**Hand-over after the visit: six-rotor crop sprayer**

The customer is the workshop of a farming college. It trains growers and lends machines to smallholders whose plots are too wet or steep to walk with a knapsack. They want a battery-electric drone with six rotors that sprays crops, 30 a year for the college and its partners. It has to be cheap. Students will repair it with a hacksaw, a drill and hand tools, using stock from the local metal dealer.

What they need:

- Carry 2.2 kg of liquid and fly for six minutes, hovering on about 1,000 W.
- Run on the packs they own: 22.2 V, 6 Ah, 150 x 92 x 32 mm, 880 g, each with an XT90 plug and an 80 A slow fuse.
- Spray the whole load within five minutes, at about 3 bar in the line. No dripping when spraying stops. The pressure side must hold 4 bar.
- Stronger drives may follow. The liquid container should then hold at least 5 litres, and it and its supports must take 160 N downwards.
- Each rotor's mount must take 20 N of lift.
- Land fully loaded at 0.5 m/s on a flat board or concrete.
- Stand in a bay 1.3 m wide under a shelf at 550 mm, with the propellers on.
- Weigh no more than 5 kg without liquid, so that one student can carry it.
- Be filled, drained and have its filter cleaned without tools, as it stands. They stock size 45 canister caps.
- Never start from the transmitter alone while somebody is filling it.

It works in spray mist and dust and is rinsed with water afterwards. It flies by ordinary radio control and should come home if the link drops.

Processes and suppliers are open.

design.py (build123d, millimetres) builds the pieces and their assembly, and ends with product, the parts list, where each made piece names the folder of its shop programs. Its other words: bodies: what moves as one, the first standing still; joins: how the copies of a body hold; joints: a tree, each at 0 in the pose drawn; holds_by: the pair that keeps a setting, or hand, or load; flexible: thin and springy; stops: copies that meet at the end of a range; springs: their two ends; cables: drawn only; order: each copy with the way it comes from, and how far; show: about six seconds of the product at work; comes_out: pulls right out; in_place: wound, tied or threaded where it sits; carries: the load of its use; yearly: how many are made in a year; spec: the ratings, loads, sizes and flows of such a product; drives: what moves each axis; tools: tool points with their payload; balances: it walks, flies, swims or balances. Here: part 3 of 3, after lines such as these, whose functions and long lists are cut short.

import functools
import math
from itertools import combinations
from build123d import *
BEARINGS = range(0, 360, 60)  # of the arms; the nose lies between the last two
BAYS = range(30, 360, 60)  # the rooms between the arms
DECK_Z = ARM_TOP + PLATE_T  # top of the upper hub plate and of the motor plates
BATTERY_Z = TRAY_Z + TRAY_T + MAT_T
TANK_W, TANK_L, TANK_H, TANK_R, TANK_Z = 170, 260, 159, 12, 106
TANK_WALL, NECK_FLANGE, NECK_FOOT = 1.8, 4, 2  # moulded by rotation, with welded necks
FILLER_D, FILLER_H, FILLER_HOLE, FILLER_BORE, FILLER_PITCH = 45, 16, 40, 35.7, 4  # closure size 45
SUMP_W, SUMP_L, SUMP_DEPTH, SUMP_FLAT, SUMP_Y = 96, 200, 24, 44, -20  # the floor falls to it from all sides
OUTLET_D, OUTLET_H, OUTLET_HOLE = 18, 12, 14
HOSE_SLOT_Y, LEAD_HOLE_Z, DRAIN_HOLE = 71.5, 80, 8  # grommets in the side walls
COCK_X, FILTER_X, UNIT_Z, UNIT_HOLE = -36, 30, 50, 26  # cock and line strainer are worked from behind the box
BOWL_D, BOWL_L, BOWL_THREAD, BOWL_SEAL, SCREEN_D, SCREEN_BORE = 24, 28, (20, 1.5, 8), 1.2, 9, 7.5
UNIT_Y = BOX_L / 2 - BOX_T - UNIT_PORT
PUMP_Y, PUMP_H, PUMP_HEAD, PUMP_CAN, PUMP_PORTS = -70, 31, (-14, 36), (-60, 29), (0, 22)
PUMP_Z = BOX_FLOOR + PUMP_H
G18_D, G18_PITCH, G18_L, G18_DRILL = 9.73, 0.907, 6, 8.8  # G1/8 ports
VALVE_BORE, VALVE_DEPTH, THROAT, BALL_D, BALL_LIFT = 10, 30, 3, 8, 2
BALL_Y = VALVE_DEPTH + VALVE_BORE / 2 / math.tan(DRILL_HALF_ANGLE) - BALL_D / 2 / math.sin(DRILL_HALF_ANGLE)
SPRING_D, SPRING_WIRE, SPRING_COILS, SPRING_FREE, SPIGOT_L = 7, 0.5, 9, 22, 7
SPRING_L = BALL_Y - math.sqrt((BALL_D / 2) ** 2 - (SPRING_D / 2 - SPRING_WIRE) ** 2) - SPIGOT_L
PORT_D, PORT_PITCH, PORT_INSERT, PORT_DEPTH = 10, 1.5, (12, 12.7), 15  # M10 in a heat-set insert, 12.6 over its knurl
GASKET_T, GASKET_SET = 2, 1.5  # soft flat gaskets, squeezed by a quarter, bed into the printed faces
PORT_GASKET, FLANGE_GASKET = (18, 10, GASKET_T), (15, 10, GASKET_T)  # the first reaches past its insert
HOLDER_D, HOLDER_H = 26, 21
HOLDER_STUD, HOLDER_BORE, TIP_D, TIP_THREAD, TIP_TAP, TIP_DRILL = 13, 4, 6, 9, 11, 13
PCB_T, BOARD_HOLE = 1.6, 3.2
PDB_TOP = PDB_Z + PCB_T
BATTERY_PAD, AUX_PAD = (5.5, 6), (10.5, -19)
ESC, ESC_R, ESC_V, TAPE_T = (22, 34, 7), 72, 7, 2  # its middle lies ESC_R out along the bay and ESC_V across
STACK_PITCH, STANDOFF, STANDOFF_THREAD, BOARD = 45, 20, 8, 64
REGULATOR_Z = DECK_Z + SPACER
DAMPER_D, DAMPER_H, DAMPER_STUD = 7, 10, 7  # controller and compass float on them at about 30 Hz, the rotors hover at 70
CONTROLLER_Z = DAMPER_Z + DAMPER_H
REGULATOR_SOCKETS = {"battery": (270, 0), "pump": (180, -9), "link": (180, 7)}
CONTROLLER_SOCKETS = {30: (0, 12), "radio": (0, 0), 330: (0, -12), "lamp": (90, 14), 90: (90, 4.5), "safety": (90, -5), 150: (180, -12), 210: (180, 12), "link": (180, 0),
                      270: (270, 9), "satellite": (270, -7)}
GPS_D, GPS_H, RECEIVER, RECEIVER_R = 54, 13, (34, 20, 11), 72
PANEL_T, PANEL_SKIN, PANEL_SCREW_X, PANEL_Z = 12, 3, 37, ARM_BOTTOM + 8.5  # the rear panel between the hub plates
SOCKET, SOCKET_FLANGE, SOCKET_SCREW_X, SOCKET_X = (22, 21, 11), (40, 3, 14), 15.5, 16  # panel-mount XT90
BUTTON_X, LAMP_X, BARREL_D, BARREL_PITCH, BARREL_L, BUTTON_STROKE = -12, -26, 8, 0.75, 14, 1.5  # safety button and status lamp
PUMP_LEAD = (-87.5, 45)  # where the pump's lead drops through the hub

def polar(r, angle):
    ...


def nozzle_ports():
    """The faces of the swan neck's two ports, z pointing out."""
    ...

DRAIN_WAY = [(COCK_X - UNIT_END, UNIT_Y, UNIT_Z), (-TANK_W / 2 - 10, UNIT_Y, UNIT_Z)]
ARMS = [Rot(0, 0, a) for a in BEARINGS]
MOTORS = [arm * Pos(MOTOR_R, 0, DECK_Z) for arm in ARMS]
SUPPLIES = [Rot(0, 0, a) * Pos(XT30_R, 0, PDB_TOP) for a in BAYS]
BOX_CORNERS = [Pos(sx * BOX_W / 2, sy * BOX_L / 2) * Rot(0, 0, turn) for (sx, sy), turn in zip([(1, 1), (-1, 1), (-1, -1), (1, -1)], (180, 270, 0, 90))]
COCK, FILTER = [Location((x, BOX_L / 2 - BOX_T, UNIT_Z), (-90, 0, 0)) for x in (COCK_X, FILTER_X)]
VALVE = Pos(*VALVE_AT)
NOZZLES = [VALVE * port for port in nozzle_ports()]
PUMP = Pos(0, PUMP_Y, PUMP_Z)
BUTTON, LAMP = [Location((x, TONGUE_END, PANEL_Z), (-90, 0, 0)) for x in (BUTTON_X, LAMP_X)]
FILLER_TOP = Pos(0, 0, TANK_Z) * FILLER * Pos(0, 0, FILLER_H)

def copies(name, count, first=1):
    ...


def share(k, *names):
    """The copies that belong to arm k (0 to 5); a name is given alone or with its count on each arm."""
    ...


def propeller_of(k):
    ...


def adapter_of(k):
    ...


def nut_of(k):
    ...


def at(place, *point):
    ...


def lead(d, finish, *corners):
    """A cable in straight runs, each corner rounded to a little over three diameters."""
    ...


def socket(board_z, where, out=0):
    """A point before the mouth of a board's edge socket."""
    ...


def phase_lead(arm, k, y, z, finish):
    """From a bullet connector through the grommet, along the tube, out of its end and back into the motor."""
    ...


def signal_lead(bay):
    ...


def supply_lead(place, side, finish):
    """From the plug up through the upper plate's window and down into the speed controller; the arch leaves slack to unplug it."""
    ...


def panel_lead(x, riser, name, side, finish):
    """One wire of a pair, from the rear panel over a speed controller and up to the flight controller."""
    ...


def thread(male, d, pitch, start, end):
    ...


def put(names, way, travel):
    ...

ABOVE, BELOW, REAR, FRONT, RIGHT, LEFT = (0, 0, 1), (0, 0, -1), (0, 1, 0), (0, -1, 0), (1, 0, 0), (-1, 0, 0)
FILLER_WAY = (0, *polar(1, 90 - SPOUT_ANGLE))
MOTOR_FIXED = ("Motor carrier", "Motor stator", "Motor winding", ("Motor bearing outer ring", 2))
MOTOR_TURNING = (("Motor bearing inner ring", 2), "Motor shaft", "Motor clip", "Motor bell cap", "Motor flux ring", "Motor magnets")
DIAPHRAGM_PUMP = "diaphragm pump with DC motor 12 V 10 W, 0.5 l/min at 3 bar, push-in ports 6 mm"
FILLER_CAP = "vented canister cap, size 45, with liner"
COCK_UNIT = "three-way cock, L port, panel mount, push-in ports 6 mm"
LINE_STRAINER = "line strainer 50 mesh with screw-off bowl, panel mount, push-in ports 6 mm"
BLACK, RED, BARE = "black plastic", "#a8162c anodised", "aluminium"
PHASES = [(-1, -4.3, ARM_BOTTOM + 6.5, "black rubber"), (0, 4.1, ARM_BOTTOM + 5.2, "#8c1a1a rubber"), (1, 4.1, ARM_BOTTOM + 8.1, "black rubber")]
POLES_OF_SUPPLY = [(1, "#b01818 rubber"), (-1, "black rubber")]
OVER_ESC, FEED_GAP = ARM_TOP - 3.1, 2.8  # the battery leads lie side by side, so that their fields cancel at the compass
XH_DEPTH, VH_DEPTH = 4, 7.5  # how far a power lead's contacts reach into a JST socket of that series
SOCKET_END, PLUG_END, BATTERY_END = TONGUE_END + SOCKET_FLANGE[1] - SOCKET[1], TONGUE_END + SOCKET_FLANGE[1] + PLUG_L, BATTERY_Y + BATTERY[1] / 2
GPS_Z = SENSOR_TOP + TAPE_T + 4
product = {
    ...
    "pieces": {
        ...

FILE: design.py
        "Panel nut": {"bought": "panel nut M8 x 0.75, 10 across flats", "material": "brass", "finish": "nickel", "grams": 0.6, "threads": [thread(False, BARREL_D, BARREL_PITCH, [0, 0, 0], [0, 0, 2])]},
        "Battery strap": {"bought": "hook and loop strap 20 x 400 with buckle", "material": "webbing", "finish": "black fabric", "grams": 6, "flexible": True},
        "Filler neck": {"bought": "spin-weld filler neck, closure size 45", "material": "HDPE", "finish": "#e9e4cf plastic", "grams": 11,
                        "threads": [thread(True, FILLER_D, FILLER_PITCH, [0, 0, NECK_FOOT], [0, 0, FILLER_H])]},
        "Outlet neck": {"bought": "spin-weld tank boss, G1/8 female", "material": "HDPE", "finish": "#e9e4cf plastic", "grams": 3,
                        "threads": [thread(False, G18_D, G18_PITCH, [0, 0, OUTLET_H], [0, 0, NECK_FOOT])]},
        "Filler cap": {"bought": FILLER_CAP, "material": "HDPE", "finish": "white plastic", "grams": 10, "threads": [thread(False, FILLER_D, FILLER_PITCH, [0, 0, -13.5], [0, 0, 0])]},
        "Cap liner": {"bought": FILLER_CAP, "material": "rubber EPDM", "finish": "white rubber", "grams": 1.5},
        "Cock body": {"bought": COCK_UNIT, "material": "PP", "finish": BLACK, "grams": 11},
        "Cock handle": {"bought": COCK_UNIT, "material": "PP", "finish": "white plastic", "grams": 5},
        "Strainer head": {"bought": LINE_STRAINER, "material": "PP", "finish": BLACK, "grams": 11, "threads": [thread(False, *BOWL_THREAD[:2], [0, 0, 0], [0, 0, -BOWL_THREAD[2] - 1])]},
        "Strainer bowl": {"bought": LINE_STRAINER, "material": "PP", "finish": "white plastic", "grams": 7, "threads": [thread(True, *BOWL_THREAD[:2], [0, 0, 0], [0, 0, -BOWL_THREAD[2]])]},
        "Strainer": {"bought": LINE_STRAINER, "material": "stainless steel 316", "finish": "stainless steel", "grams": 1.5},
        "Bowl seal": {"bought": LINE_STRAINER, "material": "rubber FKM", "finish": "black rubber", "grams": 0.4},
        "Outlet elbow": {"bought": "push-in water elbow G1/8, 6 mm tube, with seal", "material": "acetal", "finish": BLACK, "grams": 5, "threads": [thread(True, G18_D, G18_PITCH, [0, 0, 0], [0, 0, -G18_L])]},
        "Inlet fitting": {"bought": "push-in water fitting G1/8, 6 mm tube, with seal", "material": "acetal", "finish": BLACK, "grams": 3, "threads": [thread(True, G18_D, G18_PITCH, [0, 0, 0], [0, 0, -G18_L])]},
        **{f"{name} hose": {"bought": f"polyurethane hose 6 x 4, {length} long", "material": "TPU", "finish": BLACK, "grams": round(0.019 * length, 1), "flexible": True}
           for name, length in (("Tank", 111), ("Drain", 51), ("Link", 50), ("Suction", 193), ("Delivery", 353))},
        "Pump head": {"bought": DIAPHRAGM_PUMP, "material": "PP", "finish": BLACK, "grams": 48},
        "Pump motor": {"bought": DIAPHRAGM_PUMP, "material": "steel", "finish": "zinc steel", "grams": 48},
        "Pump rotor": {"bought": DIAPHRAGM_PUMP, "material": "copper on steel", "finish": "copper", "grams": 28},
        "Pump mount": {"bought": DIAPHRAGM_PUMP, "material": "rubber", "finish": "black rubber", "grams": 0.7},
        "Nozzle tip": {"bought": "hollow cone nozzle tip M6, 0.8 mm, with seal", "material": "stainless steel", "finish": "stainless steel", "grams": 3, "threads": [thread(True, TIP_D, 1, [0, 0, 0], [0, 0, -TIP_THREAD])]},
        "Valve ball": {"bought": "stainless steel ball 8 mm, AISI 316, grade 100", "material": "stainless steel 316", "finish": "stainless steel", "grams": 2.1},
        **{name: {"bought": f"flat gasket {bore} x {d} x {t}, FKM, 55 Shore A", "material": "rubber FKM", "finish": "black rubber", "grams": 0.5}
           for name, (d, bore, t) in (("Flange seal", FLANGE_GASKET), ("Nozzle seal", PORT_GASKET))},
        "Port insert": {"bought": "knurled heat-set insert M10, 12.7 long, for a 12 mm hole, stainless", "material": "stainless steel 303", "finish": "stainless steel", "grams": 4.5,
                        "threads": [thread(False, PORT_D, PORT_PITCH, [0, 0, 0], [0, 0, PORT_INSERT[1]])]},
        "Pillar": {"bought": "nylon hexagon standoff M3 x 20, female-female", "material": "nylon", "finish": "white plastic", "grams": 0.5,
                   "threads": [thread(False, 3, 0.5, [0, 0, 0], [0, 0, STANDOFF_THREAD]), thread(False, 3, 0.5, [0, 0, STANDOFF], [0, 0, STANDOFF - STANDOFF_THREAD])]},
        "Damper": {"bought": "silicone gel vibration damper 7 x 10, 0.5 N/mm, two studs M3 x 7", "material": "steel and gel", "finish": "#3a6fb0 rubber", "grams": 1.3,
                   "threads": [thread(True, 3, 0.5, [0, 0, 0], [0, 0, -DAMPER_STUD]), thread(True, 3, 0.5, [0, 0, DAMPER_H], [0, 0, DAMPER_H + DAMPER_STUD])]},
        "Standoff": {"bought": "nylon hexagon standoff M3 x 20 + 8, male-female", "material": "nylon", "finish": "white plastic", "grams": 0.6,
                     "threads": [thread(False, 3, 0.5, [0, 0, 0], [0, 0, STANDOFF_THREAD]), thread(True, 3, 0.5, [0, 0, STANDOFF], [0, 0, STANDOFF + STANDOFF_THREAD])]},
        # finger-tight on the standoffs' nylon studs, and locked with a dab of varnish
        "Deck nut": {"bought": "nylon hexagon nut M3, DIN 934", "material": "nylon", "finish": "white plastic", "grams": 0.05, "threads": [thread(False, 3, 0.5, [0, 0, 0], [0, 0, 2.4])]},
        "Board spacer": {"bought": "round spacer M3 x 3, bore 3.2, outside 6, nylon", "material": "nylon", "finish": "white plastic", "grams": 0.1},
        # Screws into metal that have no locknut are set with medium threadlocker, which is not listed
        **{name: {"bought": size, "material": "stainless steel 304", "finish": "blackened steel"} for name, size in (
            ("Frame bolt", "ISO7380 M3x25"), ("Rail screw", "ISO7380 M3x8"), ("Bar screw", "ISO7380 M3x10"), ("Motor screw", "ISO4762 M3x6"), ("Dome screw", "ISO4762 M3x6"), ("Adapter screw", "ISO4762 M2x8"))},
        **{name: {"bought": size, "material": "stainless steel 304", "finish": "stainless steel"} for name, size in (
            ("Pump screw", "ISO7380 M3x16"), ("Flange screw", "ISO4762 M3x12"), *[(f"{place} screw", "ISO7380 M3x8") for place in ("Valve", "Hanger", "Stop")],
            *[(f"{place} screw", "TAPPING 2.9x9.5") for place in ("Holder", "Socket", "Wall")], ("Pump washer", "ISO7089 M3"), ("Hanger washer", "ISO7089 M3"),
            ("Clinch nut", "CLINCH M3"), ("Board stud", "STUD M3x12"), ("Arm stud", "STUD M3x25"), ("Hanger stud", "STUD M3x10"),
            *[(f"{place} nut", "ISO10511 M3") for place in ("Frame", "Board", "Hanger", "Bar", "Rail", "Pump")])},
        "Lug insert": {"bought": "INSERT M3x4"},
    },
    "bodies": {
        "frame": ["Lower plate-1"],
        **{f"rotor {k + 1}": [*share(k, *MOTOR_TURNING, ("Adapter screw", 3), "Propeller washer"), adapter_of(k), propeller_of(k), nut_of(k)] for k in range(6)},
        "pump rotor": ["Pump rotor-1"],
        "valve ball": ["Valve ball-1"],
        "filler cap": ["Filler cap-1", "Cap liner-1"],
        "cock handle": ["Cock handle-1"],
        "strainer bowl": ["Strainer bowl-1", "Strainer-1", "Bowl seal-1"],
        "safety button": ["Safety button-1"],
    },
    "joins": [
        # self-clinching studs and nuts
        *[[c, "Lower plate-1", "press"] for c in copies("Board stud", 3) + copies("Arm stud", 6)],
        *[[c, "Upper plate-1", "press"] for c in copies("Board stud", 4, 4)],
        *[[c, "Battery tray-1", "press"] for c in copies("Arm stud", 6, 7)],
        *[[c, "Battery stop-1", "press"] for c in copies("Clinch nut", 2)],
        *[[c, f"Hanger-{k}", "press"] for k in range(1, 5) for c in (f"Hanger stud-{k}", f"Clinch nut-{k + 2}")],
        # knurled inserts, which are melted in and not pressed cold
        *[[c, f"Dome lug-{k + 1}", "press"] for k in range(2) for c in share(k, ("Lug insert", 2))],
        *[[c, "Swan neck-1", "press"] for c in copies("Port insert", 2)],
        # ribbed bushes, and plugs that hold by their sprung pins and pull out by hand
        *[[f"Arm bush-{k}", f"Arm-{k}", "press"] for k in range(1, 7)],
        *[[c, f"Speed controller-{k + 1}", "press"] for k in range(6) for c in share(k, ("Bullet connector", 3))],
        *[[f"Supply plug-{k}", f"Supply socket-{k}", "press"] for k in range(1, 7)],
        ["Battery plug-1", "Battery socket-1", "press"],
        # push-in ports, which hold a hose by a toothed collet, seal it with an O-ring and let go at a push
        *[[f"{hose} hose-1", port, "press"] for hose, ports in (("Tank", ("Outlet elbow-1", "Cock body-1")), ("Drain", ("Cock body-1",)), ("Link", ("Cock body-1", "Strainer head-1")),
                                                                ("Suction", ("Strainer head-1", "Pump head-1")), ("Delivery", ("Pump head-1", "Inlet fitting-1"))) for port in ports],
        ["Strainer-1", "Strainer bowl-1", "press"],  # pushed on its spigot by hand
        # through-hole pins
        *[[c, "Distribution board-1", "solder"] for c in copies("Supply socket", 6)],
        # gap-filling epoxy, cured with the lugs screwed to the upper plate
        *[[c, "Dome-1", "glue"] for c in copies("Dome lug", 2)],
        # self-adhesive tape, mat, pad and foot
        *[[f"Controller tape-{k}", other, "glue"] for k in range(1, 7) for other in ("Lower plate-1", f"Speed controller-{k}")],
        ["Radio tape-1", "Upper plate-1", "glue"], ["Radio tape-1", "Radio receiver-1", "glue"],
        ["Satellite tape-1", "Sensor deck-1", "glue"], ["Satellite tape-1", "Satellite receiver-1", "glue"],
        ["Battery mat-1", "Battery tray-1", "glue"], ["Stop pad-1", "Battery stop-1", "glue"],
        ["Foot-1", "Base box-1", "glue"],
        # ratchet ties, and hook-and-loop straps whose buckles open from under the tray; none is knotted
        *[[f"Controller tie-{k}", f"Speed controller-{k}", "tie"] for k in range(1, 7)],
        ["Lead tie-1", "Hanger-4", "tie"],
        *[[c, other, "tie"] for c in copies("Battery strap", 2) for other in ("Battery-1", "Battery tray-1")],
        # spot-welded before the box is coated
        *[[c, "Base box-1", "weld"] for c in copies("Corner angle", 4)],
        # spin-welded
        ["Filler neck-1", "Tank-1", "weld"], ["Outlet neck-1", "Tank-1", "weld"],
    ],
    "joints": [  # the filler cap's vent is part of the bought cap, and is not drawn
        *[{"name": f"rotor {k + 1}", "type": "hinge", "on": "frame", "moves": f"rotor {k + 1}", "at": at(m, 0, 0, 0), "axis": ABOVE} for k, m in enumerate(MOTORS)],
        {"name": "pump", "type": "hinge", "on": "frame", "moves": "pump rotor", "at": at(PUMP, PUMP_HEAD[0], 0, 0), "axis": RIGHT},
        {"name": "anti-drip valve", "type": "slide", "on": "frame", "moves": "valve ball", "at": at(VALVE, 0, BALL_Y, 0), "axis": FRONT, "range": [0, BALL_LIFT], "holds_by": "load"},  # opens at 0.55 bar
        {"name": "filler cap", "type": "screw", "on": "frame", "moves": "filler cap", "at": at(FILLER_TOP, 0, 0, 0), "axis": FILLER_WAY, "pitch": FILLER_PITCH, "range": [0, 1260],
         "comes_out": True, "holds_by": ["Cap liner-1", "Filler neck-1"]},
        {"name": "cock", "type": "hinge", "on": "frame", "moves": "cock handle", "at": at(COCK, 0, 0, 0), "axis": REAR, "range": [0, 180],
         "holds_by": ["Cock handle-1", "Cock body-1"]},  # spray at 0, shut at 90, drain at 180
        {"name": "strainer bowl", "type": "screw", "on": "frame", "moves": "strainer bowl", "at": at(FILTER, 0, 0, 0), "axis": REAR, "pitch": BOWL_THREAD[1], "range": [0, 1920],
         "comes_out": True, "holds_by": ["Bowl seal-1", "Strainer head-1"]},
        {"name": "safety button", "type": "slide", "on": "frame", "moves": "safety button", "at": at(BUTTON, 0, 0, 0), "axis": FRONT, "range": [0, BUTTON_STROKE]},
    ],
    "stops": [
        {"joint": "anti-drip valve", "at": 0, "between": ["Valve ball-1", "Valve body-1"]},
        {"joint": "anti-drip valve", "at": BALL_LIFT, "between": ["Valve ball-1", "Swan neck-1"]},
        {"joint": "safety button", "at": BUTTON_STROKE, "between": ["Safety button-1", "Safety switch-1"]},
    ],
    "springs": [{"copy": "Valve spring-1", "from": ["frame", at(VALVE, 0, SPIGOT_L, 0)], "to": ["valve ball", at(VALVE, 0, SPIGOT_L + SPRING_L, 0)]}],
    "drives": [
        *[{"joint": f"rotor {k}", "by": [f"Motor stator-{k}", f"Motor magnets-{k}"], "rated": 0.27, "peak": 0.4, "speed": 36000} for k in range(1, 7)],
        {"joint": "pump", "by": ["Pump motor-1", "Pump rotor-1"], "rated": 0.02, "peak": 0.05, "speed": 18000},  # its diaphragm and valves are not drawn
    ],
    "tools": [{"on": "Tank-1", "at": [0, 0, TANK_Z + TANK_H / 4], "payload_kg": 2.2}],
    "balances": True,  # it flies

    # Rails
    #   22.2 V: battery with its own protection and 80 A slow fuse, XT90 plug (the main isolator), two 10 AWG leads, distribution board; 49 A in hover, capped at 80 A by the flight controller.
    #   12 V, 1 A: step-down converter on the regulator board, which is fed through a 3 A fuse on the distribution board.
    #   5 V, 0.5 A: second converter on the regulator board. 3.3 V, 0.1 A: regulator on the flight controller.
    #   All three boards have a conformal coat against mist and rinse water.
    #   Each two-way lead has a plug series of its own: JST VH for the regulator's supply, XH for the pump, EH for the safety button, PH for the status lamp.
    # Loads and signals
    #   Each motor (16 A peak, no brake, no encoder): three 18 AWG phase leads from its 30 A speed controller. That has two 16 AWG supply leads on a keyed
    #     XT30 plug behind a 20 A fuse, and a signal lead to the flight controller, which brings the pulses and takes back the measured current.
    #   Pump (0.8 A): two-core lead from the fused transistor output of the regulator board to the spade terminals of its motor.
    #   Flight controller (gyros, accelerometers, barometer): five-core link to the regulator board for 5 V, pump command, battery voltage and buzzer.
    #   Two-way radio and satellite receiver with compass: one lead each to the flight controller. Safety button and status lamp: two wires each.
    #     The radio shows arming, fix and battery on the transmitter; lamp and buzzer show them at the aircraft. The measured current corrects the compass.
    #   Stop: no pulses reach the drives until the safety button has been pressed and the transmitter's arming switch is on.
    #     That switch takes them off again and cancels the press; the battery plug cuts the drives' supply.
    #   Failsafe: on loss of radio the rotors keep turning; the flight controller stops the pump, holds its place, flies home and lands. At low voltage it warns,
    #     stops the pump and lands before the battery's protection trips. If it needs over 55 A to lift off, the tank is overfilled: it stays down and warns.
    #     A rotor that runs alone is held to idle, as it could tip the aircraft.
    # A lead of several cores is one cable, its small plug is not drawn, and the transmitter and the firmware are left out
    "cables": [
        *[phase_lead(arm, *phase) for arm in ARMS for phase in PHASES],
        *[supply_lead(place, *pole) for place in SUPPLIES for pole in POLES_OF_SUPPLY],
        *[signal_lead(a) for a in BAYS],
        *[panel_lead(*way, *pole) for way in ((BUTTON_X, -8, "safety"), (LAMP_X, -25, "lamp")) for pole in POLES_OF_SUPPLY],
        *[lead(5.5, finish, (side * BATTERY_PAD[0], BATTERY_PAD[1], PDB_TOP + 2.75), (2 + side * FEED_GAP, 22, OVER_ESC), (SOCKET_X + side * FEED_GAP, 80, OVER_ESC),
               (SOCKET_X + side * BATTERY_PAD[0], SOCKET_END, PANEL_Z + 1)) for side, finish in POLES_OF_SUPPLY],
        *[lead(5.5, finish, *[(SOCKET_X + side * gap, y, z) for gap, y, z in ((BATTERY_PAD[0], PLUG_END, PANEL_Z), (FEED_GAP, PLUG_END + 19, PANEL_Z), (FEED_GAP, PLUG_END + 19, BATTERY_Z + 14),
                                                                              (FEED_GAP, BATTERY_END, BATTERY_Z + 14))]) for side, finish in POLES_OF_SUPPLY],
        lead(2.6, "#b01818 rubber", (*AUX_PAD, PDB_TOP + 1.3), (AUX_PAD[0], -56, PDB_TOP + 1.3), (AUX_PAD[0], -56, REGULATOR_Z + PCB_T + 2.6),
             socket(REGULATOR_Z, REGULATOR_SOCKETS["battery"], 10), socket(REGULATOR_Z, REGULATOR_SOCKETS["battery"], -VH_DEPTH)),
        lead(2.6, "grey plastic", socket(REGULATOR_Z, REGULATOR_SOCKETS["link"]), socket(REGULATOR_Z, REGULATOR_SOCKETS["link"], 14),
             socket(CONTROLLER_Z, CONTROLLER_SOCKETS["link"], 14), socket(CONTROLLER_Z, CONTROLLER_SOCKETS["link"])),
        lead(2, "grey plastic", (RECEIVER_R - 10, 0, DECK_Z + TAPE_T + RECEIVER[2]), socket(CONTROLLER_Z, CONTROLLER_SOCKETS["radio"], RECEIVER_R - 10 - BOARD / 2), socket(CONTROLLER_Z, CONTROLLER_SOCKETS["radio"])),
        lead(3, "black rubber", (-7, 1 - GPS_D / 2, GPS_Z), (-7, -BOARD / 2 - 16, GPS_Z), socket(CONTROLLER_Z, CONTROLLER_SOCKETS["satellite"], 16), socket(CONTROLLER_Z, CONTROLLER_SOCKETS["satellite"])),
        lead(3, "white plastic", socket(REGULATOR_Z, REGULATOR_SOCKETS["pump"], -XH_DEPTH), socket(REGULATOR_Z, REGULATOR_SOCKETS["pump"], 10), (*PUMP_LEAD, DECK_Z + 14), (*PUMP_LEAD, LEAD_HOLE_Z),
             (PUMP_CAN[0] + 3, PUMP_LEAD[1], LEAD_HOLE_Z), (PUMP_CAN[0] + 3, -10, 60), (PUMP_CAN[0] + 3, -42, PUMP_Z), (PUMP_CAN[0] + 3, PUMP_Y + PUMP_CAN[1] / 2, PUMP_Z)),
    ],
    "order": [
        *[{"group": f"arm {k + 1}", "steps": [
            {"put": share(k, "Arm")},
            put(share(k, "Arm grommet"), (*polar(1, a + 90), 0), 10),
            put(share(k, "Arm bush"), (*polar(1, a), 0), 10),
            put(share(k, ("Crush sleeve", 4)), ABOVE, 20),
            put(share(k, "Motor plate"), ABOVE, 10),
            put(share(k, ("Frame bolt", 2)), ABOVE, 30),
            put(share(k, ("Frame nut", 2)), BELOW, 12),
            put(share(k, *MOTOR_FIXED, *MOTOR_TURNING), ABOVE, 20),
            put(share(k, ("Motor screw", 4)), BELOW, 25),
            put(adapter_of(k), ABOVE, 15),
            put(share(k, ("Adapter screw", 3)), ABOVE, 35)]} for k, a in enumerate(BEARINGS)],
        {"group": "distribution board", "steps": [{"put": ["Distribution board-1"]}, put(copies("Supply socket", 6), ABOVE, 10)]},
        {"group": "rear panel", "steps": [
            {"put": ["Socket holder-1"]},
            put("Battery socket-1", REAR, 25), put(copies("Socket screw", 2), REAR, 12),
            put(["Safety switch-1", "Safety button-1"], REAR, 20), put("Status lamp-1", REAR, 20), put(copies("Panel nut", 2), FRONT, 15)]},
        {"group": "lower plate", "steps": [
            {"put": ["Lower plate-1"]},
            put(copies("Arm stud", 6), BELOW, 28), put(copies("Board stud", 3), BELOW, 15),
            put(copies("Board spacer", 3), ABOVE, 12), put("@distribution board", ABOVE, 12), put(copies("Board nut", 3), ABOVE, 10),
            put("@rear panel", ABOVE, 10), put(copies("Holder screw", 2), BELOW, 12),
            put(copies("Controller tape", 6), ABOVE, 10), put(copies("Speed controller", 6), ABOVE, 15),
            {"put": copies("Controller tie", 6), "in_place": "tied"},
            *[put(share(k, "Supply plug"), (*polar(1, a), 0), 8) for k, a in enumerate(BAYS)]]},
        {"group": "upper plate", "steps": [{"put": ["Upper plate-1"]}, put(copies("Board stud", 4, 4), BELOW, 15), put("Lead grommet-1", ABOVE, 10)]},
        {"group": "battery stop", "steps": [{"put": ["Battery stop-1"]}, put("Clinch nut-1", LEFT, 5), put("Clinch nut-2", RIGHT, 5), put("Stop pad-1", REAR, 5)]},
        {"group": "tray", "steps": [
            {"put": ["Battery tray-1"]},
            put(copies("Arm stud", 6, 7), BELOW, 27), put("@battery stop", ABOVE, 40), put("Stop screw-1", RIGHT, 10), put("Stop screw-2", LEFT, 10), put("Battery mat-1", REAR, 180)]},
        *[{"group": f"hanger {k}", "steps": [{"put": [f"Hanger-{k}"]}, put(f"Hanger stud-{k}", ABOVE, 12), put(f"Clinch nut-{k + 2}", BELOW, 5)]} for k in range(1, 5)],
        {"group": "spray head", "steps": [
            {"put": ["Valve body-1"]},
            put("Inlet fitting-1", REAR, 10), put("Valve ball-1", FRONT, 40), put("Valve spring-1", FRONT, 30), put("Flange seal-1", FRONT, 5), put("Swan neck-1", FRONT, 30),
            put(copies("Flange screw", 2), FRONT, 15),
            *[put(f"{name}-{k + 1}", port.z_axis.direction, 18) for k, port in enumerate(nozzle_ports()) for name in ("Port insert", "Nozzle seal", "Nozzle holder", "Nozzle tip")]]},
        {"group": "tank", "steps": [
            {"put": ["Tank-1"]},
            put("Filler neck-1", FILLER_WAY, 10), put("Outlet neck-1", BELOW, 10), put("Outlet elbow-1", BELOW, 10),
            put(copies("Clamp bar", 2), ABOVE, 20),
            put(["@hanger 1"], RIGHT, 50), put(["@hanger 2"], RIGHT, 50), put(["@hanger 3"], LEFT, 50), put(["@hanger 4"], LEFT, 50),
            put(copies("Bar screw", 2), RIGHT, 15), put(copies("Bar screw", 2, 3), LEFT, 15),
            put(copies("Bar nut", 2), LEFT, 10), put(copies("Bar nut", 2, 3), RIGHT, 10),
            put(["Filler cap-1", "Cap liner-1"], FILLER_WAY, 20)]},
        {"group": "cock and strainer", "steps": [
            {"put": ["Cock body-1", "Cock handle-1"]},
            put("Link hose-1", RIGHT, 20), put(["Strainer head-1", "Strainer bowl-1", "Strainer-1", "Bowl seal-1"], RIGHT, 20)]},
        {"group": "dome", "steps": [
            {"put": ["Dome-1"]},
            put(copies("Dome lug", 2), BELOW, 20), put(copies("Lug insert", 4), BELOW, 10)]},
        # it is built from the ground up: the studs locate each layer and hold the arms until the upper plate is on
        {"put": ["Base box-1"]},
        *[put(f"Corner angle-{k + 1}", c.x_axis.direction + c.y_axis.direction, 20) for k, c in enumerate(BOX_CORNERS)],
        put("Foot-1", BELOW, 5),
        put("Hose grommet-1", RIGHT, 10), put(["Drain grommet-1", "Box grommet-1"], LEFT, 10),
        put("Spray rail-1", RIGHT, 10), put("Rail screw-1", RIGHT, 10), put("Rail nut-1", LEFT, 10), put("@spray head", RIGHT, 15), put(copies("Valve screw", 2), LEFT, 25),
        {"put": ["@cock and strainer"], "path": [[0, -35, 0], [0, 0, 90]]}, put(copies("Wall screw", 4), REAR, 12), put("Drain hose-1", LEFT, 40),
        {"put": ["Pump head-1", "Pump motor-1", "Pump rotor-1", *copies("Pump mount", 4)], "path": [[0, 0, 10], [6, 0, 0], [0, 0, 100]]},
        put(copies("Pump screw", 4), BELOW, 20), put(copies("Pump washer", 4), ABOVE, 100), put(copies("Pump nut", 4), ABOVE, 100),
        {"put": ["Suction hose-1", "Delivery hose-1"], "in_place": "threaded"},
        put("@tank", ABOVE, 70), put(copies("Hanger washer", 4), BELOW, 10), put(copies("Hanger nut", 4), BELOW, 10),
        {"put": ["Tank hose-1"], "in_place": "threaded"},  # through the floor's window
        put("@tray", ABOVE, 20), put(copies("Hanger screw", 4), ABOVE, 50),
        put("@lower plate", ABOVE, 30),
        *[put(f"@arm {k}", ABOVE, 30) for k in range(1, 7)],
        *[put(share(k, ("Bullet connector", 3)), (*polar(1, a - 90), 0), 6.5) for k, a in enumerate(BAYS)],
        put("@upper plate", ABOVE, 30), put(copies("Frame nut", 12, 13), ABOVE, 10),
        {"put": ["Lead tie-1"], "in_place": "tied"},
        put(copies("Board spacer", 4, 4), ABOVE, 15), put("Regulator board-1", ABOVE, 15), put(copies("Pillar", 4), ABOVE, 10), put(copies("Damper", 4), ABOVE, 10),
        put("Flight controller-1", ABOVE, 15), put(copies("Standoff", 4), ABOVE, 10), put("Sensor deck-1", ABOVE, 15), put(copies("Deck nut", 4), ABOVE, 10),
        put(["Satellite tape-1", "Radio tape-1"], ABOVE, 10), put(["Satellite receiver-1", "Radio receiver-1"], ABOVE, 15),
        put("Battery-1", REAR, 180), {"put": copies("Battery strap", 2), "in_place": "tied"},
        put("@dome", ABOVE, 90), put(copies("Dome screw", 4), BELOW, 30),
        put([propeller_of(k) for k in range(6)], ABOVE, 25), put(copies("Propeller washer", 6), ABOVE, 15), put([nut_of(k) for k in range(6)], ABOVE, 15),
        put("Battery plug-1", REAR, 12),
    ],
    "show": [
        {"move": {f"rotor {k + 1}": (-1) ** k * 540 for k in range(6)}, "seconds": 1.5},
        {"move": {**{f"rotor {k + 1}": (-1) ** k * 1260 for k in range(6)}, "pump": 360, "anti-drip valve": BALL_LIFT}, "seconds": 1, "steady": True},
        {"move": {**{f"rotor {k + 1}": (-1) ** k * 3060 for k in range(6)}, "pump": 1800}, "seconds": 2.5, "steady": True},
        {"move": {**{f"rotor {k + 1}": (-1) ** k * 3600 for k in range(6)}, "anti-drip valve": 0}, "seconds": 1.2},
    ],
    "carries": [{"on": ["Tank-1"], "newtons": 50}],
    "spec": {
        "grams": 4700,  # an estimate: with battery, without liquid
        "size": [None, None, 490],
        "volts": 22.2, "watts": 1000, "run_hours": 0.1,
        "loads": [{"on": "Tank-1", "newtons": 160, "way": BELOW}, {"on": "Motor carrier-1", "newtons": 20, "way": ABOVE}, {"in": "Valve body-1", "bar": 4}],
        "flows": [{"of": "water", "bar": 3, "in": [0, SUMP_Y, TANK_Z - SUMP_DEPTH + 5], "out": at(NOZZLES[0], 0, 0, GASKET_SET + HOLDER_H + 2),
                   "open": {"anti-drip valve": BALL_LIFT}, "shut": {"anti-drip valve": 0}, "bore": 0.8},
                  {"of": "water", "bar": 0.02, "in": [0, SUMP_Y, TANK_Z - SUMP_DEPTH + 5], "out": [DRAIN_WAY[1][0] + 2, UNIT_Y, UNIT_Z], "open": {"cock": 180}, "shut": {"cock": 90}, "bore": 3}],
    },
}
